Hello,

We make moulded toys and want to add a remote-control humanoid robot, sold as a set with a keypad remote and a USB charging lead. We plan on 200,000 sets a year. It is a cheap toy, so every bought part has to earn its place.

The robot should stand between 270 and 330 mm tall. With its arms down it must fit a tray 190 mm wide and 110 mm deep. The whole set, cells included, may weigh 600 g.

On a table or hard floor it should seem to walk with its arms swinging, turn, dance, light its eyes and play sounds. It must not topple on a 5 degree slope, and at its fastest it should cover a metre in 12 seconds or less. It should react to a hand waved before its chest and take at least 24 commands from 5 m away.

Children will pose the arms, and will hold them while the robot moves. A posed arm must stay up with a 20 g accessory in its hand. Holding or turning an arm must not break the drive.

We need an hour of play from a charge and a recharge within three hours. The lead is one we already buy: USB-A, 5 V, 0.5 A, to a 3.5 x 1.35 mm barrel plug. The remote should run on ordinary replaceable cells. The set must meet EN 71-1 and EN IEC 62115.

We mould, spray and assemble in our own plant. Tools with side slides are dear for us, so use them only where nothing else will do. Our people work with hand drivers and want one screw size as far as possible.

Regards

The designer's answer:

**1. What the floor and the child ask**

I budget 390 g for the robot: head 25, torso 95, arms 60, legs 80 and feet 130 g. These are estimates. They put the centre of mass about 118 mm up. On a 5 degree slope the pull is 0.39 × 9.81 × sin 5° = 0.33 N. An arm of 30 g, centred 50 mm from the shoulder, with 20 g held at 108 mm, needs 0.015 + 0.021 = 0.036 N m when level.

**2. Walking without lifting a foot**

- A true biped must move its weight over one foot. With the feet 62 mm apart and soles 46 mm wide, that is at least 31 − 23 = 8 mm sideways at each step. It needs driven sideways joints besides hips and knees, which a cheap toy cannot pay for.
- A wheeled base with dummy legs is cheaper, but does not seem to walk.
- I make each foot a motor trolley. One foot runs ahead, then the other, and passive legs follow. Different speeds steer the robot.

Each foot stands on two 22 mm rollers, 50 mm apart. With the feet level, it tips fore and aft at atan(25/118) = 12 degrees. At full stride the nearest edge between roller centres is about 18 mm away, which gives 8.7 degrees.

**3. A motor that fits across a foot**

A brushed 130 motor lies across each foot. From the 3.7 V cell it gives 57% of its 6 V speed and torque.

- Reduction: 36/13 × 3.6 × 3.6 × 2 = 72.
- Speed: 12,500 × 0.574 / 72 = 100 rpm unloaded, or 0.115 m/s.
- Torque at the rollers: 0.0007 × 0.574 × 72 × 0.9⁵ = 0.017 N m, or 1.5 N at the tread.

Full stride needs about 0.6 N against the centring springs (section 5), and the slope at most 0.33 N. Leaving out one 3.6 stage would give 0.41 m/s, but only 0.5 N.

Stalled, the last 10-tooth pinion carries about 22 N. It is 3 mm wide: 22 / (3 × 0.5 × 0.3) = 49 MPa, with a tooth form factor of 0.3. At the 1.4 mm of the earlier stages it would see 105 MPa, too much for acetal. Two idlers carry the drive to both axles.

**4. Soles that stay flat**

Two acetal links in each leg, 113 mm long, run from two pelvis shafts to two foot pins. They form a parallelogram, so the sole stays level. Thigh and shin are ABS shells that ride on hip, knee and ankle and carry none of the weight.

The 4 mm shafts are hardened 42CrMo4, pressed into 4.2 mm cheeks of the pelvis front. At the end of the stride the thigh's window meets the front link close to the pelvis, which keeps the lever on the shaft short.

**5. One rocker for legs and arms**

Separate arm motors would add two drives. Instead an upright rocker turns 10 degrees each way. Its lower balls, 12.5 mm out, lie in forks of the front links, so the legs swing in opposition. Its upper balls turn a crank in each shoulder by 13 degrees, so each arm swings against the leg of its side. It is PA6-GF30 with a cross section, for stiffness in twist.

Two springs of 8.6 N/mm press on the lower beam at 7.5 mm. At full stride they return 2 × 8.6 × 1.3 × 7.5 = 168 N mm. That is 6.7 N at each ball, or 6.7 × 10/113 = 0.6 N at a foot. They close the legs when the toy is lifted. On the floor a sensor reads a vane on the rocker, and the controller brings the feet level.

**6. Shoulders that slip, joints that hold**

With a rigid shoulder, a 10 N pull at the hand would put 10 × 108/10.3 = 105 N on a 4 mm ball. So a friction disc lies between crank and pod, under a 38 N spring. It slips at about 38 × 0.2 × (5 + 3.9) = 68 N mm, nearly twice what a loaded arm needs. Ribs in the torso stop the crank at 15 degrees.

Spread, elbow, wrist and thumb each have a squeezed O-ring as a brake. Unlike a moulded detent, it holds at any angle.

**7. Power and commands**

Three AAA NiMH cells would weigh about 36 g; a protected 600 mAh lithium pouch weighs 12 g. At 0.5 A it lasts 1.2 h. The charger is on the main board, behind the barrel socket.

Two infrared emitters and a receiver behind the chest windows sense a hand and hear the remote. Black sleeves keep the emitters' light from the receiver. The remote has 27 keys on one silicone pad and takes two AAA cells.

**8. Leads through moving legs**

Motor leads run from the board through a comb in the waist, then through pelvis, thigh and shin. They need slack at hip and ankle. Eye and speaker leads pass through the neck. The arms have no wires.

**Making, at 200,000 sets**

- Shells: moulded ABS, walls 1.6 to 2 mm, drafted, and split so that each half leaves its tool straight. Openings at the joints lean 3 degrees so that the tool halves shut on each other.
- Pelvis front: the one shell with slides, because its shaft seats lie across the pull.
- Gears, links, cranks and rollers: moulded acetal. Gears, cranks, rollers and rear links serve both sides.
- Trim: separate ABS pieces, sprayed before fitting, so no shell needs masking.
- Visor and sensor windows: moulded PC. Tyres: moulded TPE.
- Axles and shafts: cut and knurled wire.
- Bought: motors, cell, speaker, switch, socket, infrared parts, O-rings, pins, clips, screws and lead.

**Assembly and service**

1. Load and close the gearcases, then build each foot and leg round its links.
2. Build each arm from hand to pod and add its clutch.
3. Press the shafts into the pelvis front with the rocker between them. Slide on and clip the legs, screw a painted hip plate over each clip, lay the leads in the comb, add the springs and close the pelvis.
4. Close the head round eye board and speaker.
5. Lay the chest face down. Add button, windows and board, then head, hips and arms.
6. Plug in the cell, screw down its tray and fit the back.
7. Build the remote and test the set.

Six screws open the back to reach the cell. The remote's cells lie under a door with one captive screw.

**Check against the brief**

- Height 300 mm (270 to 330), width about 167 mm over the hands (at most 190), depth about 95 mm over the toe rims (at most 110): met.
- Set mass: 500 g estimated; to be weighed.
- Walk, turns, dance, eyes and sounds: drives, eye board and speaker are drawn; the controller's program isn't, and has to be written and tested.
- A metre in 12 s: 8.7 s by calculation with both feet rolling unloaded, 10.8 s at rated torque; to be tested. Shuffling one foot at a time is about half as fast and misses the limit; a walk that keeps it must roll the slower foot too.
- 5 degree slope: 8.7 degrees at the worst stride with the arms down, by estimate; to be tested. Missed with both arms held level forward and 20 g in each hand: the centre of mass moves (60 × 50 + 40 × 108) / 430 = 17 mm forward and rises to about 136 mm, so even with the feet level the robot tips at atan(8/136) = 3.4 degrees. Before release the rollers must stand further apart, in feet a few millimetres longer, for which the tray has room. The gears reach only 25 mm from the foot's middle, so each axle then needs a further idler, and the foot's front screw, 39 mm out, must make way for the roller. The places of both, and the gearcase round them, have to be worked out. The model doesn't have this change yet: its rollers are still 50 mm apart, in the shorter feet. At full stride with the arms held level backward, one foot is 48 mm ahead, the edge between rollers lies atan(48/62) = 38 degrees askew and the feet stand 2 mm forward, so each roller needs more than 17 + 2 + 136 × tan 5° / cos 38° = 34 mm from the foot's middle. This makes turning harder, which has to be tested.
- 24 commands: met, with 27 keys. Range of 5 m and hand sensing: to be tested.
- 20 g in a posed hand: the shoulder's clutch holds by calculation; the O-ring joints are to be tested. With the toy lifted, one loaded arm held level puts 0.036 / 10.3 × 14.3 = 0.05 N m on the rocker against the centring springs, so it sinks by at least 4 degrees. Stiffer centring springs are needed, unless the buyer allows this sag; they lessen it but don't end it, and take more of the motors' force at full stride.
- Arm held or turned: the clutch limits the load; to be tested.
- One hour of play: 1.2 h by calculation; to be tested.
- Recharge in three hours: 0.6 Ah / 0.3 A = 2 h plus the final taper; to be tested.
- Lead: met; the socket takes its 3.5 x 1.35 mm plug, and the charger 0.3 A of its 0.5 A. EN 71-1 and EN IEC 62115: to be tested.
- One screw size: 53 of 56 are 2 x 8. The two clutch screws and the captive door screw differ.
- Slides: met, in one tool only.
- Cost: not costed; bought parts have to be priced, and cavities and assembly time worked out for 200,000 sets a year.

Weak spots that stay open:

- A 67 N push on a foot at full stride gives an estimated 420 MPa in the shaft and 35 MPa in its ABS seat, which leaves little margin there. Press fit and creep must be reckoned in, and the cheek thickened if need be.
- The feet have no mechanical brake or encoder, so an idle foot is held only by friction in its drive and, while the driver is awake, the drag of its shorted motor. If it creeps on the slope, it needs a brake.
- The centring springs cannot drag a standing foot, so level feet depend on the sensor, still to be tested.
- A slipping shoulder twists the rocker by an estimated 2 degrees, so the vane misleads the sensor; the error at the feet has to be worked out.
- No switch breaks the cell's line. The chest button only resets the controller and puts the motor driver and the amplifier to sleep. The standby drain has to be worked out; if it empties the cell in storage, a switch must be added.

design.py (build123d, millimetres) builds the pieces and their assembly, and ends with product, the parts list, where each made piece names the folder of its shop programs. Its other words: bodies: what moves as one, the first standing still; joins: how the copies of a body hold; joints: a tree, each at 0 in the pose drawn; after: joints that move first; holds_by: the pair that keeps a setting, or hand, or load; loose: taken away before the rest moves; stops: copies that meet at the end of a range; loops: pins that close a linkage; couples: gears, screws, belts and cables; followers: pushed along until they touch; rolls: how it runs on the floor; springs: their two ends; cables: drawn only; order: each copy with the way it comes from, and how far; show: about six seconds of the product at work; along: threaded on before the wire is fixed; yearly: how many are made in a year; spec: the ratings, loads, sizes and flows of such a product; lead: screwed in along its way; drives: what moves each axis; tools: tool points with their payload. Part 1 of 4:

FILE: design.py
"""Remote-controlled humanoid toy robot with its keypad remote and charging lead.

Each foot is a motor trolley. Two links in each leg keep its sole level; thigh and shin ride on them and bend at the
knee. An upright rocker makes the legs swing in opposition and swings each arm against the leg of its side.
Left is the robot's own left, +x. Pieces of the right side are mirrored from those of the left.
"""
import functools
import math
from bisect import bisect
from itertools import accumulate

from build123d import *


# ---------------------------------------------------------------- mouldings and screws
FRONT, BACK, INNER, OUTER, UP, DOWN = (0, -1, 0), (0, 1, 0), (-1, 0, 0), (1, 0, 0), (0, 0, 1), (0, 0, -1)
WALL = 1.6
DRAFT, RIB_DRAFT, SKIN_DRAFT = 1, 0.6, 1.5
SHUT_DRAFT = 3  # the edge of a notch, along which cavity and core shut on each other
COVE, ROOT = 0.8, 0.5  # the radius inside a corner between walls, and at the root of a rib
RIB = 1.2
BEVEL, BEVEL_PAST = 45, 0.3  # the edge of an embossed panel; how far its slope runs past skin and panel
PLAY = 0.2  # on the diameter of a moulded pivot
BOND = 0.05  # cement under a trim piece
LEAD_IN = 0.5  # the chamfer at the mouth of a bore or fork
CRUSH = 0.035  # a crush rib bites so deep
FAR = 45  # beyond every shell
SCREW_D, SCREW_L, CLUTCH_SCREW = 2, 8, (2.2, 9.5)  # thread-forming pan-head screws
PILOT_D, PILOT_L, CLEAR_D = 1.6, 16.5, 2.3
BOSS_D, SPIGOT_D, SPIGOT_IN = 4.5, 4.1, 1.2  # a boss ends in a spigot that locates the other half
WELL_D, WELL_TUBE_D, WELL_FLOOR = 4.6, 7, 1.6
SEAT = 1.4  # from the parting to where boss and well meet
PEG_D = 2.4  # locates a trim piece
GATE_POCKET = (1.1, 3.4, 0.7)  # takes the pip on a trim piece's end: across, along, deep
RING_BORE, RING_CORD, RING_SQUEEZE = 6, 1.5, 0.3  # friction O-ring
WIRE_D, LEAD_PITCH = 0.9, 2.54  # 28 AWG; the legs of a 5 mm lamp

# ---------------------------------------------------------------- head
# Rows of a body split front and back: z, half width, depth in front, depth behind, fullness (2 is an ellipse).
HEAD = ((241, 8.6, 12, 9, 2.2), (245, 13, 16.8, 13.5, 2.3), (250, 17.2, 19.2, 18, 2.4), (257, 20.6, 21, 22, 2.4), (266, 23, 22.3, 25.5, 2.4),
        (275, 23.2, 22, 26, 2.4), (284, 21.4, 19.5, 24, 2.3), (291, 17.3, 15, 20, 2.1), (296.5, 10.5, 9, 12.5, 2), (299, 2.5, 2.5, 2.5, 2))
HEAD_RELIEF, FACE_RELIEF = 0.9, 0.45
BROW_Z, BROW_EDGE = (256.7, 282.8), 1.8  # the raised frame of the visor runs right round
CREST = ((0, 291), (7, 294.3), (8.5, 303))
FOREHEAD = ((11, 281), (13, 290), (9.5, 296))
CHIN = ((6, 243), (10.5, 250), (11.5, 258.5))
MOUTH, MOUTH_SUNK = ((3.5, 251.1, 5), (7.6, 253.8, 0.3)), 0.3
VISOR = ((24, 262), (26, 275))
VISOR_BACK, VISOR_SUNK, VISOR_WINDOW = 10, 0.6, (-16, 16, 263.3, 273.7, 1.5)  # its ends lie so far before the parting
VISOR_GATE = (21.9, 272.5)  # on the outer edge of its left end
EAR_Z, EAR_D, EAR_X, EAR_CAP_D, EAR_CAP_X = 266.3, 18.5, 28.3, 12, 29.7
NECK_W, NECK_DEPTH, NECK_FLANGE = 15, 7, 2
HEAD_SCREWS = ((-8, 250.5), (8, 250.5), (0, 291.5))
EYE_Z, EYE_BOARD, EYE_BOARD_Y = 268.5, (31, 24, 1), -10
EYE_SCREWS = ((0, EYE_Z - 9), (0, EYE_Z + 9))
EYE_WIRES = ((-4.8, EYE_Z - 9), (-7.6, EYE_Z - 9))  # plus and return
EYE_LEDS = ((8.5, 4), (13, 0), (8.5, -4))  # one eye
SPEAKER_Z, SPEAKER_Y, SPEAKER_D, SPEAKER_H, SPEAKER_RIM = 271, 16, 28, 5, 2
GRILLE_D, GRILLE_PITCH = 2.4, 4.2

# ---------------------------------------------------------------- torso
TORSO_WALL = 1.8
WAIST_Z, COLLAR_Z = 168.5, 240
TORSO = ((WAIST_Z, 27, 22, 18, 3), (179, 27.3, 24.5, 18.5, 2.9), (186, 30.5, 27.5, 20, 2.8), (195, 34.5, 30, 21.5, 2.8), (203, 36.5, 31, 22, 2.8),
         (210, 37.5, 31, 22, 2.9), (221, 38, 29, 22, 3.1), (232, 37, 25, 21, 3.2), (239.5, 34.5, 19, 17, 3.2), (243.7, 28, 9, 9, 3))
BELT_RELIEF, BUCKLE_RELIEF = 0.6, 1.2
BELT = ((0, 160), (35, 160), (35, 181), (24, 180.5, 20), (10, 175.5, 30), (0, 175.5))
BELT_RIB = ((0, 170), (12, 170.3, 30), (35, 177), (35, 179.5), (12, 173.3, 30), (0, 173))
PORT_PLATE = ((3.5, 179.5, 2), (9.5, 190, 1), (9.5, 192.5))
COLLAR = ((10.5, COLLAR_Z), (13, 246))
COLLAR_SLOPE_Y, COLLAR_SLOPE = 10, 20  # in front of the neck the collar falls away
BAND = ((0, 210), (12, 210, 25), (22.5, 216, 8), (40, 198.5), (36, 182.1), (19.5, 197, 8), (9, 193.2, 30), (0, 193.2))
BAND_SUNK, BAND_PROUD, BAND_END = 0.6, 0.6, 16
BAND_PEGS, BAND_GATE = ((-19.5, 204), (19.5, 204)), (34.5, 202.5)
BUTTON_Z, BUTTON_D, BUTTON_Y, BUTTON_LEAN, BUTTON_SEAT_Y, BUTTON_FLANGE_D, BUTTON_FLANGE_T = 221, 13, -29.8, 15, -23, 16, 1.2
BEZEL_D, BEZEL_SUNK = 15.6, 0.6  # the dished ring round it
BUTTON_PLAY, SWITCH_TRAVEL = 0.3, 0.25  # before the button meets the switch; from there to the click
SENSOR_Z, SENSOR_PITCH, SENSOR_D, SENSOR_MOUTH_D, SENSOR_Y, SENSOR_SEAT_Y = 202, 10.8, 8, 9.6, -30.6, -26.5
SENSORS = tuple((k * SENSOR_PITCH, SENSOR_Z) for k in (-1, 0, 1))
SLEEVE_D, SLEEVE_BORE, WINDOW_FLANGE_T = 8, 6, 1
RECEIVER, RECEIVER_LENS_D, RECEIVER_DROP = (5, 7, 2.8), 4, 6.5  # TSOP382; its legs reach the board so far under its lens
PORT_Z, PORT_D = 185.5, 5.2
TORSO_SCREWS = tuple((s * x, z) for x, z in ((20.5, 176), (29.5, 205), (23.6, 237.2)) for s in (-1, 1))
BOARD_Y, BOARD_T = -14.5, 1.6  # the main board's front face
BOARD = ((12, 182, 1), (23, 187, 2), (23, 209, 2), (16.5, 214, 2), (16.5, 226.5, 2))
BOARD_SCREWS = tuple((s * x, z) for x, z in ((19, 191), (12.5, 222.5)) for s in (-1, 1))
# Keyed sockets on its back: JST PH for cell and motors, two-way GH for charge, two-way SH for the speaker, three-way SH for the eyes
PLUGS = {"left motor": (9.5, 187), "right motor": (-9.5, 187), "cell": (-19, 203.5), "charge": (0, 185.8), "speaker": (4.2, 222), "eyes": (-3.9, 222)}
CHARGE_PLUG_H, CHARGE_PLUG_DROP = 2.2, 5.5  # the GH plug lies flat under the rocker: its wires leave downward, so high over the board and so far under its place
CHARGE_LOOP_R = 3.2  # they hang in a loop to the socket
SWITCH_W, SWITCH_BODY_H, SWITCH_H, SWITCH_BUTTON_D = 6, 3.5, 5, 3.5  # 6 x 6 x 5 tactile switch
SOCKET_W, SOCKET_H, SOCKET_L, SOCKET_AXIS, SOCKET_NOSE = 6.4, 6.5, 11.5, 3.6, 2.5  # barrel socket 3.5 x 1.35
CELL, CELL_Z, CELL_Y, TAPE_T = (30, 5, 42), 178, 8.5, 1  # 503040 pouch cell, its lower front edge
CELL_PLAY, CELL_LEAD_X, TRAY_T, TRAY_RIM, TRAY_ARM = 0.5, -9, 1.4, 5, (7.6, 3)  # room to swell; the tray's floor, its rim, its arms' width and rim
TRAY_SCREWS = ((-26, 196), (26, 196))

# ---------------------------------------------------------------- pelvis and rocker
PELVIS = ((136.5, 15.8, 12.5, 12, 5), (143, 18.2, 17, 15.5, 6.5), (152, 18.7, 19.5, 17, 7.5), (WAIST_Z - 0.1, 18.8, 20.5, 17.5, 7.5))
FLAP, FLAP_RELIEF = ((8.6, 150, 1), (13.2, 155, 1), (13.2, 164.8), (17, 164.8), (17, WAIST_Z - 1.4)), 0.9
LIP, LIP_RELIEF = ((0, 137.6), (13.6, 137.6, 1), (16.6, 143.6, 0.5), (9, 140.9, 30), (0, 140.6)), 0.7  # along the lower edge
PELVIS_NECK_W, PELVIS_NECK_DEPTH = 24, 8
PELVIS_SCREWS = ((-10.5, 162), (10.5, 162))
HIP_CHEEK, HIP_CHEEK_T = ((0, 148.2), (11.5, 153, 4), (11.5, 158.6, 4), (0, 165)), 4.2  # reaches past the parting to carry the hip shaft
COMB_X, COMB_W, COMB_DEPTH = 6, 1.6, 3.4  # the slot for a motor lead in the waist
ROCKER_D, ROCKER_BLADE, ROCKER_CROSS, ROCKER_T, BALL_D, BALL_NECK = 4.4, 10, 8, 3, 4, 3.4
VANE_Z, VANE_H, VANE_REACH = 205, 5, 10.4  # swings past the stride sensor on the main board
BEAM_W, BEAM_H, BEAM_END = 6, 3.6, 10.5  # the lower beam: across at the shaft, high, where its necks begin
ROCKER_LOW_Z, ROCKER_LOW_R, ROCKER_SWING = 143, 12.5, 10
ROCKER_BEARINGS_Z = (138.9, 146.1, 170, 230.4)
SPRING_X, SPRING_D, SPRING_WIRE, SPRING_COILS, SPRING_FREE, SPRING_SEATS_Y = 7.5, 5.4, 0.8, 5, 10.9, (2.7, 12)
SPRING_SCREW_Z = 148.5  # a screw over each spring, under the front shaft, keeps the pelvis shut against it

# ---------------------------------------------------------------- arms
SHOULDER, SHOULDER_TILT = (32.2, 0, 229), 18  # where the swing axis leaves the torso
SPREAD_RANGE, ELBOW_RANGE, WRIST_RANGE, THUMB_RANGE = (0, 95), (0, 60), (-90, 90), (0, 40)
# The pod lies along its z, the swing axis, with +x down. Rows: z, top, bottom, depth in front, depth behind, fullness.
POD = ((0.5, -14, 14.2, 15.5, 15.5, 2.8), (4, -14.8, 14.4, 17, 17, 2.9), (12, -14.6, 14.6, 18, 18, 3), (20, -14.8, 14.4, 17.5, 17.5, 3),
       (24.5, -14.4, 11.3, 15.5, 15.5, 2.8), (27.3, -10.5, 6.8, 12.3, 12.3, 2.6), (28.8, -5, 1.5, 8.5, 8.5, 2.4))
POD_WALL, INSERT_SUNK = 2, 1
INSERT = ((-18, 6.3), (3, 7.5, 4), (6.5, 14.5, 6), (2, 21.5, 4), (-18, 22.5))
INSERT_PEG = (-7, 18.5)
SPREAD_AT, ARM_HANG = 16.3, 13  # the spread axis along the swing axis; the arm's angle from plumb
CRANK_D, CRANK_BORE, CRANK_L, CRANK_FLOOR, CRANK_FLANGE_D, CRANK_ARM, CRANK_BALL_AT = 15, 11.6, 12, 2, 18, 10.3, -15.5
CRANK_REACH, CRANK_SWING, CRANK_SLIDE = 12.5, 15, 3.7  # its fork's end; where ribs stop the fork; how far it slides in over the ball
DISC_FACE, DISC_SQUARE, DISC_PLATE, DISC_SPIGOT_D, DISC_FLATS = 0.4, 13.5, 16, 5, 4
WASHER_D, WASHER_T, WASHER_HUB = 9.4, 1.2, 2
CLUTCH_SPRING_D, CLUTCH_WIRE, CLUTCH_COILS, CLUTCH_FREE, CLUTCH_FITTED = 8.8, 1, 3, 12.5, 7.2  # 38 N; the shoulder slips at 0.07 N m
# The arm hangs along its -z from the spread axis, with +x outward.
ARM_HEAD_D, ARM_HEAD_DEPTH, ARM_NECK = 23, 6, (-7, 9)
ELBOW_Z, ELBOW_R, TONGUE_W, TONGUE_R, PIVOT_D, HUB_D = -39.5, 7, 8, 9.4, 6, 9
UPPER_ARM = ((ELBOW_Z + ELBOW_R, 10.3, 10.3, 10.3, 3), (-29, 11.3, 11.3, 11.3, 3.2), (-21, 11.5, 11.5, 11.5, 3.4), (-16.2, 11.2, 11.2, 11.2, 3.4))
ARM_PANEL = ((2.5, -27, 1.5), (5, -17.5))
ARM_PLATE, ARM_RELIEF = ((4.2, -32.2), (7.4, -29.6), (10, -29.6), (10, -16.6)), 0.6  # narrows to a blunt end over the elbow
ELBOW_CAP_D, ELBOW_CAP_H = 12.6, 11.7
UPPER_ARM_SCREWS = ((0, -23.5),)
WRIST_Z, WRIST_D, WRIST_L, WRIST_BORE, WRIST_FLANGE_D, WRIST_FLANGE_T, WRIST_LUG = -80, 8, 3.2, 3.6, 11, 2, 5
# Rows of a body split inside and outside: z, front, back, depth inward, depth outward, fullness.
FOREARM = ((-73, -10.2, 10.2, 10, 10.3, 2.6), (-60, -10.8, 10.8, 10.6, 11, 2.8), (-46, -10.8, 10.8, 11, 11, 3), (-30, -10, 10, 10.2, 10.8, 3))
CUFF_Z, CUFF_D = -71.5, 23.6
FOREARM_PLATE_Z, FOREARM_RELIEF = (-72, -46), 0.9
FOREARM_BUMP, FOREARM_BUMP_H = ((-4.5, -67, 4), (4.5, -67, 4), (4.5, -52.5, 4), (-4.5, -52.5, 4)), 14.3
FOREARM_SCREWS = ((0, -67.5),)
HAND_DEPTH, FINGER_DEPTH = 11, 5.2
PALM = ((12.4, -80.3, 3), (14.6, -90, 14), (13.6, -100, 3), (4.6, -99, 3), (3, -92.5, 6), (-2.5, -89.8, 4), (-8.6, -89, 3), (-8, -80.3, 3))
LONG_FINGER = ((13.8, -94, 2), (13.3, -102, 8), (8, -112.3, 4), (2.5, -114, 2), (0.5, -117.4, 2), (-14.5, -118, 2), (-14, -113, 2), (-1, -109, 5), (4, -104, 6),
               (5.1, -94, 2))
SHORT_FINGER = ((13.1, -93, 2), (12.5, -101.7, 8), (7.5, -111.5, 4), (2, -113.2, 2), (0, -116.3, 2), (-11, -116.9, 2), (-10.7, -112.8, 2), (-0.7, -109.7, 5),
                (4.7, -104.4, 6), (5.8, -93, 2))
PALM_STEP, HAND_RELIEF = ((-12, -78), (2.6, -78), (5.4, -91, 12), (6.4, -102), (-12, -102)), 0.6  # the back of the hand stands proud of this
KNUCKLES, THUMB_KNUCKLES = (((3, -103.4), (13, -106.6)), ((2.4, -109), (3.6, -116))), (((-3, -96.6), (-12.6, -98.6)),)
CREASE_W, CREASE_SUNK = 0.5, 0.35
HAND_SCREWS = ((7.5, -87.5),)
THUMB_AT, THUMB_HUB_D, THUMB_PIN_D, THUMB_W, THUMB_PLAY = (-3.3, -86.5), 7, 3, 7.4, 0.15
THUMB = ((-0.6, -87, 1), (-4, -97, 2), (0.3, -105.5, 2), (-2.5, -108.8, 2), (-9.5, -101.5, 2), (-11.8, -97.5, 2), (-6, -86, 1))

# ---------------------------------------------------------------- legs; places are (y, z) in the leg's middle plane
LEG_X = 31
HIP, KNEE, ANKLE = (7, 156), (2, 97), (20, 33)
FRONT_HIP, LINK_RUN = (-7, 153), (6, -113)  # the front link's shaft; from a link's upper eye to its lower
SHAFT_D, FRONT_SHAFT_L, HIP_SHAFT_L, SHAFT_PLAY = 4, 67, 79, 0.15
SHAFT_SEAT, CLIP_GROOVE_D, CLIP_D, CLIP_T = 6.6, 3.2, 7, 0.6  # DIN 6799 3.2
SHAFT_CHAMFER, PIN_CHAMFER, AXLE_CHAMFER = 0.6, 0.3, 0.2
LINK_W, LINK_DEPTH, HIP_EYE_D, EYE_D, LINK_PIN_D, LINK_PIN_L = 6, 5, 7.2, 6.2, 3, 16
EYE_FINGERS = (93, 208, 338)  # round the rear link's upper eye
FORK_W, FORK_H, FORK_RISE, FORK_TIP_X, FORK_HUB_D, FORK_WEB = 9.1, 5.9, 0.5, 11, 7, 3
THIGH_SWING, LINK_SWING, STOP_DEPTH = (-16, 13.55), (-13.3, 11.45), 7  # at full stride the rim of the thigh's window, so far inward, meets the front link
THIGH = ((93.5, -13.8, 15, 15, 15.8, 4), (98, -15.2, 17, 15.7, 16.5, 3.8), (110, -15.7, 19, 16, 16.8, 3.4), (126, -16.3, 20, 15.8, 16.6, 3.1),
         (135, -16.3, 20, 15.6, 15.6, 3), (144, -16, 19.5, 15.2, 13.6, 2.9), (153, -14.8, 18, 14.6, 11.4, 2.8), (160, -12, 15, 13, 8.9, 2.7),
         (164, -7, 10.5, 9, 5.6, 2.4), (165.8, -1, 5, 3.5, 2, 2))
HIP_SCOOP, HIP_SCOOP_H = ((-30, 137), (-12, 132, 20), (24, 132.5, 20), (35, 140), (35, 175), (-30, 175)), 11.9  # where the pelvis lies against the thigh
THIGH_SCREWS, LEG_SEAT = ((1.2, 132), (0, 158.5)), 4.6  # the lower one lies under the hip plate, the upper one holds it
LEAD_WINDOW = ((12, 143.5, 1.5), (12, 151, 1.5), (-1, 151, 2))  # the part of that window by which the motor lead leaves
HIP_PLATE = ((-1.5, 123.5, 1), (6, 123.5, 1), (12, 148, 8), (11.8, 161, 1), (8, 163.2, 1), (-4.6, 163.2, 1), (-6.8, 160.5, 1), (-5.8, 146, 8))
HIP_PLATE_T, HIP_PANEL_T = 1.4, 2.2
HIP_HEAD = ((143, -17, 21, 14, 14.4, 2.9), (153, -17, 21, 14, 13.3, 3.4), (166, -17, 21, 14, 11, 4))  # the plate's square top stands off the thigh
HIP_RIBS = (156.6, 159.4)  # two steps in its edges
HIP_PANEL = ((0.5, 128, 0.5), (4, 128, 0.5), (8.5, 147, 4), (8.2, 153, 1), (-3.6, 153, 1), (-3.2, 146, 4))
HIP_PLATE_PEGS = ((1.5, 139.5),)
KNEE_CHEEK_R, KNEE_CHEEK_IN, KNEE_CHEEK_OUT, KNEE_LUG_D, LEG_PEG_D = 8.5, 14.9, (18.7, 17.9), 11.5, 5
SHIN_TOP = 89.5
SHIN = ((33, -9, 31, 16, 16, 3), (42, -11, 33.5, 18.5, 18.3, 3), (52, -12, 34, 19.8, 19, 3), (64, -12.8, 31, 19.8, 18.8, 3), (76, -13.5, 24.5, 18.8, 17.6, 3.2),
        (SHIN_TOP, -14.8, 18.5, 17.6, 17, 3.7))
SHIN_HEM = ((-20, 41), (20, 36.2), (40, 38))
SHIN_NOSE = ((34.9, -13.2, 6, 10.3, 10.3, 2.6), (40, -13.2, 6, 10.2, 10.2, 2.6), (44, -12.4, 6, 8.5, 8.5, 2.4), (47.5, -9.5, 4, 5, 5, 2.2))
SHIN_NOSE_BACK, KNEE_LIP, KNEE_LIP_DEPTH = -7, (-11.6, -10.2, 87.6, 94.5), 8.6
SHIN_BLADE, SHIN_BLADE_RELIEF = ((1, 42, 0.5), (7, 41.5, 0.5), (17.5, 58, 25), (17, 76, 0.4), (10.5, 58, 25)), 1.3
SHIN_SCREWS = ((-7.3, 49.5), (4.4, 76), (25, 58))
ANKLE_CHEEK_D, ANKLE_CHEEK_IN, ANKLE_CHEEK_OUT, ANKLE_LUG_D = 21.5, 21.4, 23.4, 10.6

# ---------------------------------------------------------------- feet
SOLE_Z, FOOT_TOP = 1.5, 34.6
NOSE_WINDOW = (-14.6, 7, 11.1, 11.1, 2.7)  # the shin's nose dips into it
FOOT = ((SOLE_Z, -45.5, 46, 22.8, 22.8, 3.4), (12, -44.3, 46.5, 22.1, 22.1, 3.4), (18, -42.5, 46, 21.7, 21.7, 3.2), (24, -38, 44.5, 21.1, 21.1, 2.9),
        (29, -30.5, 42, 20.4, 20.4, 2.8), (32.6, -22, 38.5, 19.4, 19.4, 2.7), (FOOT_TOP, -14, 34, 17.3, 17.3, 2.6))
RIM_T = 1.4
RIM_BEVELS = ((1.4, 0.5, 0.5), (4, RIM_T, RIM_T), (9, RIM_T, RIM_T), (14, RIM_T, RIM_T), (16.4, 0.7, RIM_T), (19, 0.8, RIM_T), (22, 0.9, RIM_T))  # z; proud at the toe, elsewhere
RIM = ((-50, 1.9), (50, 1.9), (50, 17), (29, 19, 3), (19, 5, 3), (-2, 5, 3), (-13, 21, 3), (-30, 16.5, 30), (-50, 16))
RIM_PEGS = ((-17, 11), (33, 10))
FOOT_SCREWS, FOOT_SEAT = ((-38.8, 9), (35, 25.5)), 8.2
ROLLER_D, ROLLER_W, ROLLER_HUB_D, AXLE_D, AXLE_ENDS = 22, 12, 17, 2, (-15.4, 16.8)
# The gear train: motor pinion, two compound gears, output gear, two idlers, two axle gears
MODULE, WHEEL_TEETH, PINION_TEETH, MOTOR_TEETH, AXLE_TEETH, SHIFT, BACKLASH = 0.5, 36, 10, 13, 20, 0.3, 0.06
GEAR_W, OUTPUT_W, GEAR_GAP = 1.4, 3, 0.2  # the last stage is wide enough for a stalled motor
GEAR_X, GEAR_Z, GEAR_PIN_D, GEAR_PIN_L, GEAR_PLAY, MOTOR_ANGLE = 9.5, 14.5, 2, 12, 0.15, 57
GEAR_HUB_D, GATE_R, GATE_SUNK = 3.8, 2.7, 0.6  # a gear runs on its hub and rim; its gate lies sunk between them, deeper than its pip is high
GATE_TRACK = (1.4, 0.4)  # width and depth of the groove opposite, in gearcase and cover
PINION_PAST, PINION_HUB, PINION_FLOOR = 0.4, 2, 0.7  # the motor pinion's teeth reach so far past their wheel
KNURL_BITE, TYRE_STRETCH = 0.04, 0.35  # on the diameter: a bore under its shaft before knurling; the tyre under its rim
CASE_X, CASE_T, COVER_T, CASE_SCREWS = 7.7, 1.6, 1.1, ((-19.6, 24.7), (20.4, 24.9))
MOTOR_D, MOTOR_FLATS, MOTOR_L, MOTOR_CAP, MOTOR_BOSS_D, MOTOR_BOSS_H, MOTOR_SHAFT_L = 20.1, 15.1, 25, 5, 6.1, 1.6, 9.4  # size 130
MOTOR_REAR_D, MOTOR_REAR_H, MOTOR_OVERALL, MOTOR_PLAY = 9.9, 2.3, 38, 0.15  # its rear boss, and its shaft from end to end
MOTOR_BLISTER = ((7.4, 18), (6.9, 21.2, 1.2), (4.4, 21.25), (3, 22.6, 2))  # radius and depth, on the foot's inner side
MOTOR_VOLTS, MOTOR_RPM, MOTOR_RATED, MOTOR_STALL, MOTOR_IDLE_A, MOTOR_STALL_A = 6, 12500, 0.0007, 0.0036, 0.1, 1  # as sold; it runs on the cell
CELL_VOLTS, MESH_EFFICIENCY = 3.7, 0.9

# ---------------------------------------------------------------- remote: x along it, y toward its emitter, z out of its face
REMOTE = ((36, 42, 3), (42, 45, 3), (63, 45, 4), (72, 33, 4), (67, 19, 6), (76, -28, 4), (65, -45, 4), (50, -45, 3), (43, -38, 3))
REMOTE_HALF, REMOTE_WALL, REMOTE_EDGE, REMOTE_AT = 10, 2, 2.4, (108, 14)
PANEL, PANEL_SUNK = ((52, 36, 2), (57, 31, 2), (63, -22, 2), (56, -30, 2)), 0.4
CROSS, CROSS_KEYS = (35.5, 17), (12, 13.6)  # the middle of a cross of five keys; to its upper and its side keys
KEY_ROWS = ((-4.3, 15, (10, 35.5)), (-13.4, 16, (26.5, 45)), (-22.5, 16, (9, 27, 45)))  # y, width, places each side of the middle
KEY_H, KEY_PROUD, KEYPAD_T, KEY_GAP = 7, 0.9, 1.2, 0.2
WEB_T, WEB_W, NUB_D, KEY_TRAVEL = 0.5, 1.6, 4, 0.5  # a key takes about 1.5 N
STUD_D, KEYPAD_STUDS = 1.6, tuple((s * x, y) for x, y in ((35.8, -9.3), (35.8, -18), (18, -18)) for s in (-1, 1))  # bear the web between close keys
INDICATOR, INDICATOR_D, EMITTER_D = (0, 32), 2.2, 5
REMOTE_BOARD, REMOTE_BOARD_T = (-57, 57, -29, 35.2), 1.6
EMITTER_WIRES = ((-2.5, 28.4), (2.5, 28.4))
REMOTE_PEGS, REMOTE_POSTS = ((-53, 1), (53, 1)), tuple((s * x, y) for x, y in ((44, 26), (44, -8), (36, -18), (12, -18)) for s in (-1, 1))
REMOTE_SCREWS = tuple((s * x, y) for x, y in ((62, 35), (63, -33)) for s in (-1, 1))
DOOR, DOOR_H, DOOR_SCREW = (-34, 34, -4, 35), 7, (0, 15.5)  # its screw stands between the cells
DOOR_BOSS_D, SCREW_NECK, RETAINER = 5.4, (1.5, 3), (1.6, 3.5, 0.4)  # the captive screw's reduced shank, and the washer that lies on it
AAA_D, AAA_L, AAA_PIP, AAA_Y, AAA_Z = 10.3, 44.3, 1.2, (6.4, 24.6), -9  # AAA cells, IEC LR03, 43.3 to 44.5 long
AAA_TRAVEL = 0.3  # a cell slides so far to its stop
CONTACT_X, CONTACT_W, CONTACT_T, CONTACT_TAIL, CONTACT_LEAN, CONTACT_R = 24.6, 3.6, 0.4, 2.8, 30, 1.5
CONTACT_PRESS, CONTACT_FREE = 0.2, 7  # drawn so far into the cell, and bent so many degrees further: 0.8 of preload in all

# ---------------------------------------------------------------- charging lead
USB_AT, USB_SHELL, USB_GRIP = (-1, -60), (12, 4.5, 12), (17, 8, 26)  # USB-A
BARREL_AT, BARREL_D, BARREL_L, LEAD_D = (76, 6), 3.5, 9.5, 2.2  # barrel plug 3.5 x 1.35

# ---------------------------------------------------------------- sizes that follow from those above
sin, cos, tan = (lambda a, f=f: f(math.radians(a)) for f in (math.sin, math.cos, math.tan))


def polar(at, r, angle):
    return at[0] + r * cos(angle), at[1] + r * sin(angle)


def swung(point, about, angle):
    a, b = point[0] - about[0], point[1] - about[1]
    return about[0] + a * cos(angle) - b * sin(angle), about[1] + a * sin(angle) + b * cos(angle), *point[2:]


LINK_PINS = tuple((y + LINK_RUN[0], z + LINK_RUN[1]) for y, z in (FRONT_HIP, HIP))
SHAFT_SEAT_D, SHAFT_BORE = SHAFT_D - KNURL_BITE, SHAFT_D + SHAFT_PLAY
FORK_AT, BALL_SLOT = (0, ROCKER_LOW_Z), BALL_D + PLAY
BUTTON_TRAVEL = BUTTON_PLAY + SWITCH_TRAVEL
FORK_TRAVEL = ROCKER_LOW_R * sin(ROCKER_SWING)
CRANK_STOP = CRANK_REACH * sin(CRANK_SWING) + (BALL_SLOT / 2 + WALL) * cos(CRANK_SWING)
GEAR_PITCH = MODULE * (WHEEL_TEETH + PINION_TEETH) / 2
AXLE_Z = ROLLER_D / 2
AXLE_Y = GEAR_PITCH + math.sqrt((MODULE * (WHEEL_TEETH + AXLE_TEETH) / 2) ** 2 - (GEAR_Z - AXLE_Z) ** 2)
AXLES = ((-AXLE_Y, AXLE_Z), (AXLE_Y, AXLE_Z))
GEAR_PINS = FRONT_PIN, MIDDLE_PIN, REAR_PIN = tuple((k * GEAR_PITCH, GEAR_Z) for k in (-1, 0, 1))
MOTOR_AT = polar(MIDDLE_PIN, MODULE * (WHEEL_TEETH + MOTOR_TEETH) / 2, MOTOR_ANGLE)
FIRST_STAGE, STAGE = WHEEL_TEETH / MOTOR_TEETH, WHEEL_TEETH / PINION_TEETH
RATIO = FIRST_STAGE * STAGE ** 2 * AXLE_TEETH / PINION_TEETH
GEAR_LEVELS = (GEAR_X, *(GEAR_X + OUTPUT_W + GEAR_GAP + k * (GEAR_W + GEAR_GAP) for k in range(4)))
COVER_LOW, COVER_HIGH = GEAR_LEVELS[3:]  # the cover's two inner levels
POD_PLACE = Pos(SHOULDER) * Rot(0, 90 - SHOULDER_TILT, 0)
ARM_PLACE = Pos((POD_PLACE * Pos(0, 0, SPREAD_AT)).position) * Rot(0, -ARM_HANG, 0)
LEG_PLACE = Pos(LEG_X, 0, 0)
CRANK_BALL = (POD_PLACE * Pos(-CRANK_ARM, 0, CRANK_BALL_AT)).position
ROCKER_TOP = CRANK_BALL.Z + BALL_D / 2 + 0.1


# ---------------------------------------------------------------- features
# A moulding leaves its mould along a "way". Its features stand at (a, b) on the parting plane and reach from h0 to h1 along that way.
def spot(way, a, b, h=0):
    return Vector((0, a, b) if way[0] else (a, 0, b) if way[1] else (a, b, 0)) + Vector(way) * h


def post(way, at, d, h0, h1, draft=0):
    """A round post or hole, d across at h0, that widens toward h1 by its draft."""
    plane, length = Plane(spot(way, *at, h0), z_dir=Vector(way) * (h1 - h0)), abs(h1 - h0)
    return Solid.make_cone(d / 2, d / 2 + length * tan(draft), length, plane) if draft else Solid.make_cylinder(d / 2, length, plane)


def outline(way, corners, h=0, inset=0):
    """A closed wire through corners (a, b) or (a, b, radius), moved in by inset."""
    points = [Vector(c[0], c[1]) for c in corners]
    turn = math.copysign(1, sum(p.cross(q).Z for p, q in zip(points, points[1:] + points[:1])))
    runs = []
    for k, corner in enumerate(corners):
        into, out = (points[k] - points[k - 1]).normalized(), (points[(k + 1) % len(points)] - points[k]).normalized()
        bend = math.atan2(into.cross(out).Z, into.dot(out))
        left = Vector(-(into + out).Y, (into + out).X).normalized()
        tip = points[k] + left * (turn * inset / math.cos(bend / 2))
        if len(corner) > 2:
            r = max(corner[2] - inset * turn * math.copysign(1, bend), 0.2)
            leg = r * abs(math.tan(bend / 2))
            run = [tip - into * leg, tip + left * math.copysign(r / math.cos(bend / 2) - r, bend), tip + out * leg]
        else:
            run = [tip]
        runs.append([spot(way, p.X, p.Y, h) for p in run])
    edges = []
    for run, following in zip(runs, runs[1:] + runs[:1]):
        edges += [Edge.make_three_point_arc(*run)] if len(run) > 1 else []
        edges.append(Edge.make_line(run[-1], following[0]))
    return Wire(edges)


def slab(way, corners, h0, h1, draft=0, inset=0, edge=0):
    """An outline drawn from h0 to h1; it widens by its draft, and its far edge is rounded."""
    near = outline(way, corners, h0, inset)
    if draft:
        solid = Solid.make_loft([near, outline(way, corners, h1, inset - abs(h1 - h0) * tan(draft))], ruled=True)
    else:
        solid = Solid.extrude(Face(near), Vector(way) * (h1 - h0))
    return solid.fillet(edge, solid.faces().sort_by(Axis((0, 0, 0), Vector(way) * (h1 - h0)))[-1].edges()) if edge else solid


def box(a0, a1, b0, b1, r=0):
    return tuple((a, b, r) if r else (a, b) for a, b in ((a0, b0), (a1, b0), (a1, b1), (a0, b1)))


def both(half):
    """A symmetric outline from its right half."""
    return (*half, *((-c[0], *c[1:]) for c in reversed(half) if c[0]))


def turned(profile, at=(0, 0, 0), axis=UP):
    """A profile of corners (radius, height) turned about an axis."""
    solid = Solid.revolve(Face(outline(BACK, profile)), 360, Axis.Z)
    return solid.moved(Location(Plane(at, z_dir=axis)))


def below(inset):
    """Rooms reach a little past the parting, skins end on it."""
    return -0.3 if inset > 0 else 0


def halved(solid, way, inset=0):
    return solid.split(Plane(Vector(way) * below(inset), z_dir=way), Keep.TOP)


def half_turned(profile, way, at=(0, 0, 0), axis=UP, inset=0):
    """The half of a turned body that lies on that side of the parting through its axis."""
    solid = Solid.revolve(Face(outline(BACK, profile)), 360, Axis.Z)
    return halved(solid.moved(Location(Plane(at, x_dir=-Vector(way), z_dir=axis))), way, inset)


def smooth(xs, values):
    """A curve through the values that never overshoots them."""
    rates = [(v - u) / (b - a) for a, b, u, v in zip(xs, xs[1:], values, values[1:])]
    slopes = [rates[0], *(2 * p * q / (p + q) if p * q > 0 else 0 for p, q in zip(rates, rates[1:])), rates[-1]]

    def value(x):
        k = min(max(bisect(xs, x) - 1, 0), len(xs) - 2)
        h = xs[k + 1] - xs[k]
        t = min(max((x - xs[k]) / h, 0), 1)
        return (1 + 2 * t) * (1 - t) ** 2 * values[k] + t * (1 - t) ** 2 * h * slopes[k] + t * t * (3 - 2 * t) * values[k + 1] + t * t * (t - 1) * h * slopes[k + 1]
    return value


@functools.cache
def profile(rows, way, inset=0):
    """For a body of rows: its two edges on the parting, its depth along the way and its fullness, at any z."""
    rows = [r if len(r) == 6 else (r[0], -r[1], *r[1:]) for r in rows]
    zs = [r[0] for r in rows]
    low, high, deep, full = (smooth(zs, [sign * r[k] for r in rows]) for k, sign in ((1, -1), (2, 1), (4 if sum(way) > 0 else 3, 1), (5, 1)))
    inside = lambda f, z: (min if inset > 0 else max)(f(z + inset * sin(t)) - inset * cos(t) for t in range(-90, 91, 6))
    return lambda z: (-inside(low, z), inside(high, z), inside(deep, z), full(z))


def depth(rows, way, at, inset=0):
    """How far a body's skin lies from the parting at that place."""
    a0, a1, deep, n = profile(rows, way, inset)(at[1])
    return deep * max(1 - abs((2 * at[0] - a0 - a1) / (a1 - a0)) ** n, 0) ** (1 / n)


@functools.cache
def hull(rows, way, inset=0, shut=(True, True), sections=18):
    """Half of a smooth body lofted along z, moved in by inset. Its sides and ends lean in from the parting. A room runs past an end that isn't shut."""
    shape, past = profile(rows, way, inset), 0.6
    z0, z1 = rows[0][0] + (inset if shut[0] else -abs(inset)), rows[-1][0] - (inset if shut[1] else -abs(inset))
    fine = [(z, *shape(z)) for z in (z0 + (z1 - z0) * k / 120 for k in range(121))]
    run = [0, *accumulate(math.hypot(q[0] - p[0], max(abs(v - u) for u, v in zip(p[1:4], q[1:4]))) for p, q in zip(fine, fine[1:]))]
    height, wires = smooth(run, [f[0] for f in fine]), []
    for k in range(sections):
        z = height(run[-1] * k / (sections - 1))
        a0, a1, deep, n = shape(z)
        half, tilt, points = (a1 - a0) / 2, tan(DRAFT) * (1 - 2 * k / (sections - 1)), []
        for t in range(0, 181, 10):
            r = (abs(cos(t)) ** n + abs(sin(t)) ** n) ** (-1 / n)
            h = (deep + past) * r * sin(t) - past
            points.append(spot(way, (a0 + a1) / 2 + (half - h * tan(SKIN_DRAFT)) * r * cos(t), z + tilt * h, h))
        ends = [spot(way, -tan(SKIN_DRAFT), s * tilt, s) * ((deep + past) * math.pi / 18) for s in (1, -1)]
        wires.append(Wire([Edge.make_spline(points, ends, parameters=list(range(19)), scale=False), Edge.make_line(points[-1], points[0])]))
    return halved(Solid.make_loft(wires), way, inset)


def raised(rows, way, height, *outlines):
    """Panels that stand proud of a body's skin."""
    return [s for corners in outlines for s in (hull(rows, way, -height) & slab(way, corners, -1, FAR, -RIB_DRAFT)).solids()]


def bevelled(rows, way, corners, low, high, lean=1):
    """A prism over an outline, which narrows (or, leaning back, widens) between two skins of a body, given by their insets."""
    def draped(inset, level):
        lifted = lambda p: p + Vector(way) * level((p.Y if way[0] else p.X, p.Z))
        edges = outline(way, corners, 0, inset).order_edges()
        return Wire([Edge.make_spline([lifted(edge @ (k / 6)) for k in range(7)], parameters=list(range(7))) for edge in edges])

    w = lean * ((low - high) / 2 + BEVEL_PAST) * tan(BEVEL)
    foot, brink = (lambda at, inset=inset: depth(rows, way, at, inset) - 0.1 for inset in (low + BEVEL_PAST, high - BEVEL_PAST))
    return Solid.make_loft([draped(-w, lambda at: -5), draped(-w, foot), draped(w, brink), draped(w, lambda at: FAR)], ruled=True)


def embossed(rows, way, height, *outlines):
    """Panels that stand proud of a body's skin, with bevelled edges."""
    return [s for corners in outlines for s in (hull(rows, way, -height) & bevelled(rows, way, corners, 0, -height)).solids()]


def strip(start, end, width):
    """The corners of a straight strip."""
    angle = math.degrees(math.atan2(end[1] - start[1], end[0] - start[0]))
    return [polar(at, width / 2, angle + turn) for at, turn in ((start, 90), (start, -90), (end, -90), (end, 90))]


def creases(way, lines, face):
    """Fine grooves across a flat face."""
    return [slab(way, strip(*line, CREASE_W), face - CREASE_SUNK, face + 0.1, 20) for line in lines]


def sunk(rows, way, deep, corners, start=-0.2):
    """A recess that follows a body's skin."""
    return slab(way, corners, start, FAR, RIB_DRAFT).cut(hull(rows, way, deep))


def notch(way, corners, deep, inset=0):
    """An opening from the parting, whose outline holds at its deep end. Its edges lean, so that the mould shuts off on them."""
    return slab(way, corners, deep, -1, SHUT_DRAFT, inset)


def leaning(plug, way, corners):
    """A plug of the mould, trimmed to an outline whose sides lean."""
    return (plug & slab(way, corners, -1, FAR, -SHUT_DRAFT)).solid()


def off_parting(edges, way):
    return [edge for edge in edges if (edge @ 0.5).dot(Vector(way)) > 0]


def coved(room, way, edges=None):
    """A room whose corners are rounded, all of them or those given."""
    return room.solid().fillet(COVE, off_parting(edges or room.edges(), way))


def rooted(room, way, *ribs, r=ROOT):
    """A room less the ribs and bosses that stand in it, rounded at their roots and where they meet."""
    rest, on = room.cut(*ribs).solid(), lambda solid, edge: solid.shell().distance_to(edge @ 0.5) < 0.01
    return rest.fillet(r, [edge for edge in off_parting(rest.edges(), way) if sum(on(solid, edge) for solid in (room, *ribs)) > 1])


def bosses(way, places, h=-1):
    return [post(way, at, BOSS_D, h, FAR, RIB_DRAFT) for at in places]


def spigots(way, places, seat=SEAT):
    return [post(way, at, SPIGOT_D, -seat, 0.5, RIB_DRAFT) for at in places]


def pilot(way, at, h0, h1):
    return post(way, at, PILOT_D, h0, h1, -RIB_DRAFT)


def pilots(rows, way, places, seat=SEAT, end=FAR):
    """Pilot holes, cored down to the wall."""
    return [pilot(way, at, -seat - 0.1, min(depth(rows, way, at, WALL + 0.6), PILOT_L - seat, end)) for at in places]


def well_tubes(way, places, seat=SEAT):
    return [post(way, at, WELL_TUBE_D, seat - SPIGOT_IN, FAR, RIB_DRAFT) for at in places]


def wells(way, places, seat=SEAT):
    return [post(way, at, WELL_D, seat + WELL_FLOOR, FAR, RIB_DRAFT) for at in places]


def screw_holes(way, places, seat=SEAT, spigot=SPIGOT_D):
    """The screw's hole through a well's floor, and the socket for the other half's spigot."""
    holes = [(0, seat - SPIGOT_IN - 0.1), (spigot / 2 + 0.2, seat - SPIGOT_IN - 0.1), (spigot / 2 + 0.05, seat), (CLEAR_D / 2, seat),
             (CLEAR_D / 2, seat + WELL_FLOOR + 0.1), (0, seat + WELL_FLOOR + 0.1)]
    return [turned(holes, spot(way, *at), way) for at in places]


def trim_pegs(rows, way, places, start=0):
    return [post(way, at, PEG_D, depth(rows, way, at, start - 0.7), depth(rows, way, at, WALL + 0.8), -RIB_DRAFT) for at in places]


def peg_holes(rows, way, places):
    return [post(way, at, PEG_D + 0.1, depth(rows, way, at, WALL + 2), FAR) for at in places]


def gate_pocket(at, end):
    """Lies behind the gate on a trim piece's end, so that the pip doesn't lift the piece."""
    (x, z), (across, along, deep) = at, GATE_POCKET
    return slab(FRONT, box(x - across, x, z - along / 2, z + along / 2), end - deep, FAR, RIB_DRAFT)


def lead_in(way, at, d, mouth, looks=1):
    """The chamfer of a bore whose mouth looks along the way, or against it."""
    return post(way, at, d - 0.2, mouth - looks * (LEAD_IN + 0.1), mouth + looks * 0.1, 45)


def crush_ribs(way, span, reach, floor, lean):
    """Two wedges on a neck, which bite over and under the edge of the torso's wall as its screws draw it home"""
    under = floor + lean * reach * tan(DRAFT)
    wedge = ((-1, -CRUSH), (0.6, -CRUSH), (1.8, 0.25), (1.8, 1.3), (-1, 1.3))
    return [slab(OUTER, [(way[1] * (reach + a), face + s * b) for a, b in wedge], *span) for s, face in ((-1, under), (1, under + TORSO_WALL))]


def flipped(piece):
    """The right-hand twin of a left-hand piece."""
    with BuildPart() as twin:
        add(piece.mirror(Plane.YZ))
    return twin.part


# ---------------------------------------------------------------- head
NECK_LOW = COLLAR_Z - TORSO_WALL - 0.25


@functools.cache
def head_form(way, inset=0):
    """Skull, ears and neck."""
    r, cap, x = EAR_D / 2 - inset, EAR_CAP_D / 2, EAR_X - inset
    ear = [(0, 12), (r, 12), (r, x - 0.3, 3 - inset)] + ([(1, x), (0, x)] if inset else [(cap, x), (cap - 0.6, EAR_CAP_X - 0.4, 0.6), (1, EAR_CAP_X), (0, EAR_CAP_X)])
    ears = [half_turned(ear, way, (0, 0, EAR_Z), side, inset) for side in (INNER, OUTER)]
    neck = slab(way, box(-NECK_W / 2, NECK_W / 2, NECK_LOW - 1 - 3 * inset, 246), below(inset), NECK_DEPTH - inset, -SHUT_DRAFT, inset)
    return hull(HEAD, way, inset).fuse(*ears, neck)


def brow(way):
    """A band round the skull, with soft edges."""
    (low, high), front, back = BROW_Z, profile(HEAD, FRONT), profile(HEAD, BACK)
    levels = [(low, -BEVEL_PAST), *((low + BROW_EDGE + (high - low - 2 * BROW_EDGE) * k / 6, HEAD_RELIEF) for k in range(7)), (high, -BEVEL_PAST)]
    return hull(tuple((z, front(z)[1] + proud, front(z)[2] + proud, back(z)[2] + proud, front(z)[3]) for z, proud in levels), way, sections=36)


def neck_flange(way):
    flange = slab(way, box(-NECK_W / 2 - NECK_FLANGE, NECK_W / 2 + NECK_FLANGE, NECK_LOW - 1.4, NECK_LOW), 0, NECK_DEPTH + NECK_FLANGE, -RIB_DRAFT)
    return [flange, *crush_ribs(way, (-4, 4), NECK_DEPTH + 0.1, COLLAR_Z - TORSO_WALL, -1)]


@functools.cache
def make_head_front():
    """Face, brow and crest, with the visor's ledge and the posts of the eye board."""
    with BuildPart() as shell:
        add([head_form(FRONT), brow(FRONT), *neck_flange(FRONT)])
        add(embossed(HEAD, FRONT, FACE_RELIEF, both(FOREHEAD), both(CHIN)))
        add(embossed(HEAD, FRONT, HEAD_RELIEF, both(CREST)))
        add(bevelled(HEAD, FRONT, both(MOUTH), MOUTH_SUNK, -FACE_RELIEF, -1).cut(hull(HEAD, FRONT, MOUTH_SUNK)), mode=Mode.SUBTRACT)
        eye_posts = bosses(FRONT, EYE_SCREWS, -EYE_BOARD_Y)
        add(head_form(FRONT, WALL).cut(*bosses(FRONT, HEAD_SCREWS), *eye_posts), mode=Mode.SUBTRACT)
        add([sunk(HEAD, FRONT, VISOR_SUNK, both(VISOR), VISOR_BACK - 0.1), gate_pocket(VISOR_GATE, VISOR_BACK)], mode=Mode.SUBTRACT)
        add(slab(FRONT, box(*VISOR_WINDOW), VISOR_BACK + 2, FAR, RIB_DRAFT), mode=Mode.SUBTRACT)
        add(spigots(FRONT, HEAD_SCREWS))
        add(pilots(HEAD, FRONT, HEAD_SCREWS) + pilots(HEAD, FRONT, EYE_SCREWS, EYE_BOARD_Y), mode=Mode.SUBTRACT)
    return shell.part


def grille():
    """Nineteen sound holes on a hexagonal grid"""
    grid = [(GRILLE_PITCH * (i + j / 2), GRILLE_PITCH * j * sin(60)) for i in range(-2, 3) for j in range(-2, 3) if abs(i + j) < 3]
    return [post(BACK, (x, SPEAKER_Z + z), GRILLE_D, SPEAKER_Y, FAR) for x, z in grid]


@functools.cache
def make_head_back():
    """Carries the speaker behind its grille"""
    r = SPEAKER_D / 2
    seat = turned([(r + 0.15, SPEAKER_Y - 1.5), (r + 1.3, SPEAKER_Y - 1.5), (r + 1.6, 30), (r - 1.5, 30), (r - 1.3, SPEAKER_Y), (r + 0.1, SPEAKER_Y)], (0, 0, SPEAKER_Z),
                  BACK)
    with BuildPart() as shell:
        add([head_form(BACK), brow(BACK), *neck_flange(BACK)])
        add(embossed(HEAD, BACK, HEAD_RELIEF, both(((8, 296), CREST[-1]))))
        add(rooted(head_form(BACK, WALL), BACK, seat).cut(*well_tubes(BACK, HEAD_SCREWS)), mode=Mode.SUBTRACT)
        add(wells(BACK, HEAD_SCREWS) + screw_holes(BACK, HEAD_SCREWS) + grille(), mode=Mode.SUBTRACT)
    return shell.part


@functools.cache
def make_visor():
    """A smoked pane, cemented on the ledge round the eyes' window."""
    with BuildPart() as visor:
        add(hull(HEAD, FRONT, -FACE_RELIEF) & slab(FRONT, both(VISOR), VISOR_BACK, FAR, -RIB_DRAFT, 0.02))
        add(hull(HEAD, FRONT, VISOR_SUNK - BOND), mode=Mode.SUBTRACT)
    return visor.part


def make_eye_board():
    """Lies with its lamps up; x across the face, y up the face."""
    with BuildPart() as board:
        with BuildSketch():
            RectangleRounded(*EYE_BOARD[:2], 4)
            with Locations([(x, z - EYE_Z) for x, z in EYE_SCREWS]):
                Circle(1.1, mode=Mode.SUBTRACT)
        extrude(amount=EYE_BOARD[2])
    return board.part


# ---------------------------------------------------------------- torso
def on_shoulders(solid):
    """A feature in the pod's frame, on both sides of the torso."""
    left = solid.moved(POD_PLACE)
    return [left, left.mirror(Plane.YZ)]


def torso_cuts(way, inset=0):
    """The two slanted shoulder faces and the collar."""
    sides = on_shoulders(slab(way, box(-40, 40, 0, 30), -1, FAR, DRAFT, tan(DRAFT) - inset))
    collar = [slab(way, both(COLLAR), -1, FAR, DRAFT, tan(DRAFT) - inset)]
    if way == FRONT:
        collar.append(slab(way, both(COLLAR), COLLAR_SLOPE_Y, FAR, 0, -inset - 0.01).rotate(Axis((0, -COLLAR_SLOPE_Y, COLLAR_Z - inset), OUTER), COLLAR_SLOPE))
    return sides + collar


@functools.cache
def torso_form(way, inset=0):
    return hull(TORSO, way, inset).cut(*torso_cuts(way, inset))


def torso_room(way):
    """The corners round its broad face are rounded."""
    room = torso_form(way, TORSO_WALL)
    return coved(room, way, room.faces().sort_by(SortBy.AREA)[-1].edges())


def torso_notches(way):
    """Seats for the neck, the pelvis and the two cranks, open to the parting."""
    neck = slab(way, box(-NECK_W / 2, NECK_W / 2, COLLAR_Z - 3, COLLAR_Z + 1), -1, NECK_DEPTH + 0.1, -SHUT_DRAFT, -0.14)
    waist = slab(way, box(-PELVIS_NECK_W / 2, PELVIS_NECK_W / 2, WAIST_Z - 2, WAIST_Z + 3), -1, PELVIS_NECK_DEPTH + 0.1, -SHUT_DRAFT, -0.14)
    crank = leaning(post(UP, (0, 0), CRANK_D + PLAY, 1, 0.1 - CRANK_L, RIB_DRAFT), way, box(-20, 20, -20, 0.9))
    return [neck, waist, *on_shoulders(crank)]

def crank_ribs(way):
    """In front a crank's flange slides into a shallow bed; behind, a braced saddle shuts it in. Each half has a stop for the fork"""
    inner, outer, tip = -CRANK_L - WALL - 0.1, -CRANK_L - 0.1, -CRANK_REACH - 1
    if way == FRONT:
        bed = slab(way, box(tip, 7, inner, outer), CRANK_STOP, FAR, RIB_DRAFT)
        return [bed.cut(post(UP, (0, 0), CRANK_FLANGE_D + PLAY, inner - 1, outer + 1), lead_in(UP, (0, 0), CRANK_FLANGE_D + PLAY, outer))]
    saddle = slab(way, box(-9.8, 11, 0.2 - CRANK_L, 0.2 - CRANK_L + RIB), -1, FAR, RIB_DRAFT)
    braces = [slab(way, corners, SEAT - SPIGOT_IN, FAR, RIB_DRAFT) for corners in (box(8.4, 9.7, -11, -1), ((-8.3, -11), (-8.3, -1), (-12.6, -1), (-12.6, -6), (-9.7, -11)))]
    return [saddle, *braces, slab(way, box(tip, -9.4, inner, -11), CRANK_STOP, FAR, RIB_DRAFT)]


def torso_ribs(way):
    """The seats of the cranks and the upper bearing of the rocker"""
    bearing = slab(way, box(-4.2, 4.2, ROCKER_BEARINGS_Z[3] - RIB / 2, ROCKER_BEARINGS_Z[3] + RIB / 2), -1, FAR, RIB_DRAFT)
    return [bearing, *(rib for solid in crank_ribs(way) for rib in on_shoulders(solid))]


def rocker_bore(z0, z1):
    return post(UP, (0, 0), ROCKER_D + PLAY, z0, z1)


def torso_skin(way):
    belt = [s for height, corners in ((BELT_RELIEF, BELT), (BUCKLE_RELIEF, BELT_RIB)) for s in embossed(TORSO, way, height, both(corners))]
    return torso_form(way).fuse(*belt).cut(slab(way, box(-50, 50, 150, WAIST_Z), -1, FAR, DRAFT, tan(DRAFT) - 0.005))


def socket_pocket(inset=0):
    corners = box(-SOCKET_W / 2, SOCKET_W / 2, PORT_Z - SOCKET_AXIS, PORT_Z - SOCKET_AXIS + SOCKET_H)
    return slab(FRONT, corners, SOCKET_L - BOARD_Y - 4, FAR, RIB_DRAFT, inset) if inset else slab(FRONT, corners, SOCKET_L - BOARD_Y, 18, RIB_DRAFT, -0.1)


def chest_holes():
    return [post(FRONT, (0, BUTTON_Z), BUTTON_D + 2 * PLAY, 20, FAR, RIB_DRAFT), post(FRONT, (0, PORT_Z), PORT_D, SOCKET_L - BOARD_Y, FAR, RIB_DRAFT),
            *(post(FRONT, at, SENSOR_D, 20, FAR, RIB_DRAFT) for at in SENSORS)]


def button_keyway():
    return slab(FRONT, box(-0.95, 0.95, BUTTON_Z - 8.9, BUTTON_Z - 5), 2.8 - BUTTON_SEAT_Y, 20, SHUT_DRAFT)


@functools.cache
def make_torso_front():
    """Chest and belt, with the seats of button, sensors, socket, main board and cell tray."""
    bezel = box(-BEZEL_D / 2, BEZEL_D / 2, BUTTON_Z - BEZEL_D / 2, BUTTON_Z + BEZEL_D / 2, BEZEL_D / 2 - 0.1)
    guides = [post(FRONT, (0, BUTTON_Z), BUTTON_FLANGE_D + 0.4, -BUTTON_SEAT_Y, FAR, RIB_DRAFT),
              slab(FRONT, box(-SENSOR_PITCH - 5.4, SENSOR_PITCH + 5.4, SENSOR_Z - 5.4, SENSOR_Z + 5.4, 5), -SENSOR_SEAT_Y, FAR, RIB_DRAFT)]
    posts = [*bosses(FRONT, TORSO_SCREWS + TRAY_SCREWS), *bosses(FRONT, BOARD_SCREWS, -BOARD_Y), socket_pocket(-RIB - 0.2)]
    bearing, *beds = torso_ribs(FRONT)
    with BuildPart() as shell:
        add(torso_skin(FRONT))
        add(embossed(TORSO, FRONT, BUCKLE_RELIEF, both(PORT_PLATE)))
        add([sunk(TORSO, FRONT, BAND_SUNK, both(BAND), BAND_END - 0.1), gate_pocket(BAND_GATE, BAND_END)], mode=Mode.SUBTRACT)
        add(bevelled(TORSO, FRONT, bezel, BEZEL_SUNK, 0, -1).cut(hull(TORSO, FRONT, BEZEL_SUNK)), mode=Mode.SUBTRACT)
        add(rooted(rooted(torso_room(FRONT), FRONT, *beds, r=COVE), FRONT, bearing, *posts).cut(*guides), mode=Mode.SUBTRACT)
        add(spigots(FRONT, TORSO_SCREWS + TRAY_SCREWS))
        add([*torso_notches(FRONT), rocker_bore(228, 233), *chest_holes(), *peg_holes(TORSO, FRONT, BAND_PEGS)], mode=Mode.SUBTRACT)
        add([socket_pocket(), button_keyway()], mode=Mode.SUBTRACT)
        add(pilots(TORSO, FRONT, TORSO_SCREWS + TRAY_SCREWS) + pilots(TORSO, FRONT, BOARD_SCREWS, BOARD_Y), mode=Mode.SUBTRACT)
    return shell.part


@functools.cache
def make_torso_back():
    """Three ribs shut the cell in its tray. The whole back is"""
    _, t, h = CELL
    keepers = [slab(BACK, box(x - RIB / 2, x + RIB / 2, CELL_Z + 4, CELL_Z + h - 8), CELL_Y + t + CELL_PLAY, FAR, RIB_DRAFT) for x in (-9, 0, 9)]
    tubes, ribs = well_tubes(BACK, TORSO_SCREWS), torso_ribs(BACK)
    with BuildPart() as shell:
        add(torso_skin(BACK))
        add(embossed(TORSO, BACK, BELT_RELIEF, both(((12, 187, 3), (21, 200, 6), (19, 229, 4)))))
        add(rooted(torso_room(BACK), BACK, *keepers, *tubes[:4], *ribs[:5]).cut(*tubes[4:], *ribs[5:]), mode=Mode.SUBTRACT)
        add([*torso_notches(BACK), rocker_bore(228, 233), *wells(BACK, TORSO_SCREWS), *screw_holes(BACK, TORSO_SCREWS)], mode=Mode.SUBTRACT)
    return shell.part


TRAY_FLOOR = CELL_Y - TAPE_T
TRAY_FRONT = TRAY_FLOOR - TRAY_T


def make_cell_tray():
    """Lies behind the rocker on two bosses of the chest. Its floor takes the whole tape, and its rim runs all round the cell"""
    (w, _, h), (x, z), (arm, arm_rim) = CELL, TRAY_SCREWS[1], TRAY_ARM
    bed = box(-w / 2 - CELL_PLAY, w / 2 + CELL_PLAY, CELL_Z - CELL_PLAY, CELL_Z + h + CELL_PLAY, 0.8)
    arms = box(-x - arm / 2, x + arm / 2, z - arm / 2, z + arm / 2, arm / 2 - 0.1)
    with BuildPart() as tray:
        add(slab(BACK, arms, TRAY_FRONT, TRAY_FLOOR + arm_rim, -DRAFT))
        add(slab(BACK, arms, TRAY_FLOOR + TRAY_RIM, TRAY_FLOOR, -DRAFT, RIB, TRAY_T / 2), mode=Mode.SUBTRACT)
        add(slab(BACK, bed, TRAY_FRONT, TRAY_FLOOR + TRAY_RIM, -DRAFT, -RIB - 0.15))
        add([post(BACK, at, WELL_TUBE_D, SEAT - SPIGOT_IN, TRAY_FRONT, RIB_DRAFT) for at in TRAY_SCREWS])
        add(slab(BACK, bed, TRAY_FLOOR + TRAY_RIM + 1, TRAY_FLOOR, -DRAFT, -0.1, TRAY_T / 2), mode=Mode.SUBTRACT)
        add(slab(BACK, box(CELL_LEAD_X - 4, CELL_LEAD_X + 4, CELL_Z + h - 1, CELL_Z + h + 4), CELL_Y + 1, FAR, DRAFT), mode=Mode.SUBTRACT)  # notch for the lead
        add(wells(BACK, TRAY_SCREWS) + screw_holes(BACK, TRAY_SCREWS), mode=Mode.SUBTRACT)
    return tray.part


@functools.cache
def make_chest_band():
    """Lies in the chest's recess on two pegs; its three mouths are countersunk."""
    r, mouth, top = SENSOR_D / 2, SENSOR_MOUTH_D / 2, depth(TORSO, FRONT, SENSORS[1], -BAND_PROUD)
    with BuildPart() as band:
        add(hull(TORSO, FRONT, -BAND_PROUD) & slab(FRONT, both(BAND), BAND_END, FAR, inset=0.1))
        add(hull(TORSO, FRONT, BAND_SUNK - BOND), mode=Mode.SUBTRACT)
        add(trim_pegs(TORSO, FRONT, BAND_PEGS, BAND_SUNK))
        add([turned([(0, 20), (r, 20), (r, top - 1), (mouth + 0.4, top + 0.5), (0, top + 0.5)], spot(FRONT, *at, depth(TORSO, FRONT, at, -BAND_PROUD) - top), FRONT)
             for at in SENSORS], mode=Mode.SUBTRACT)
    return band.part
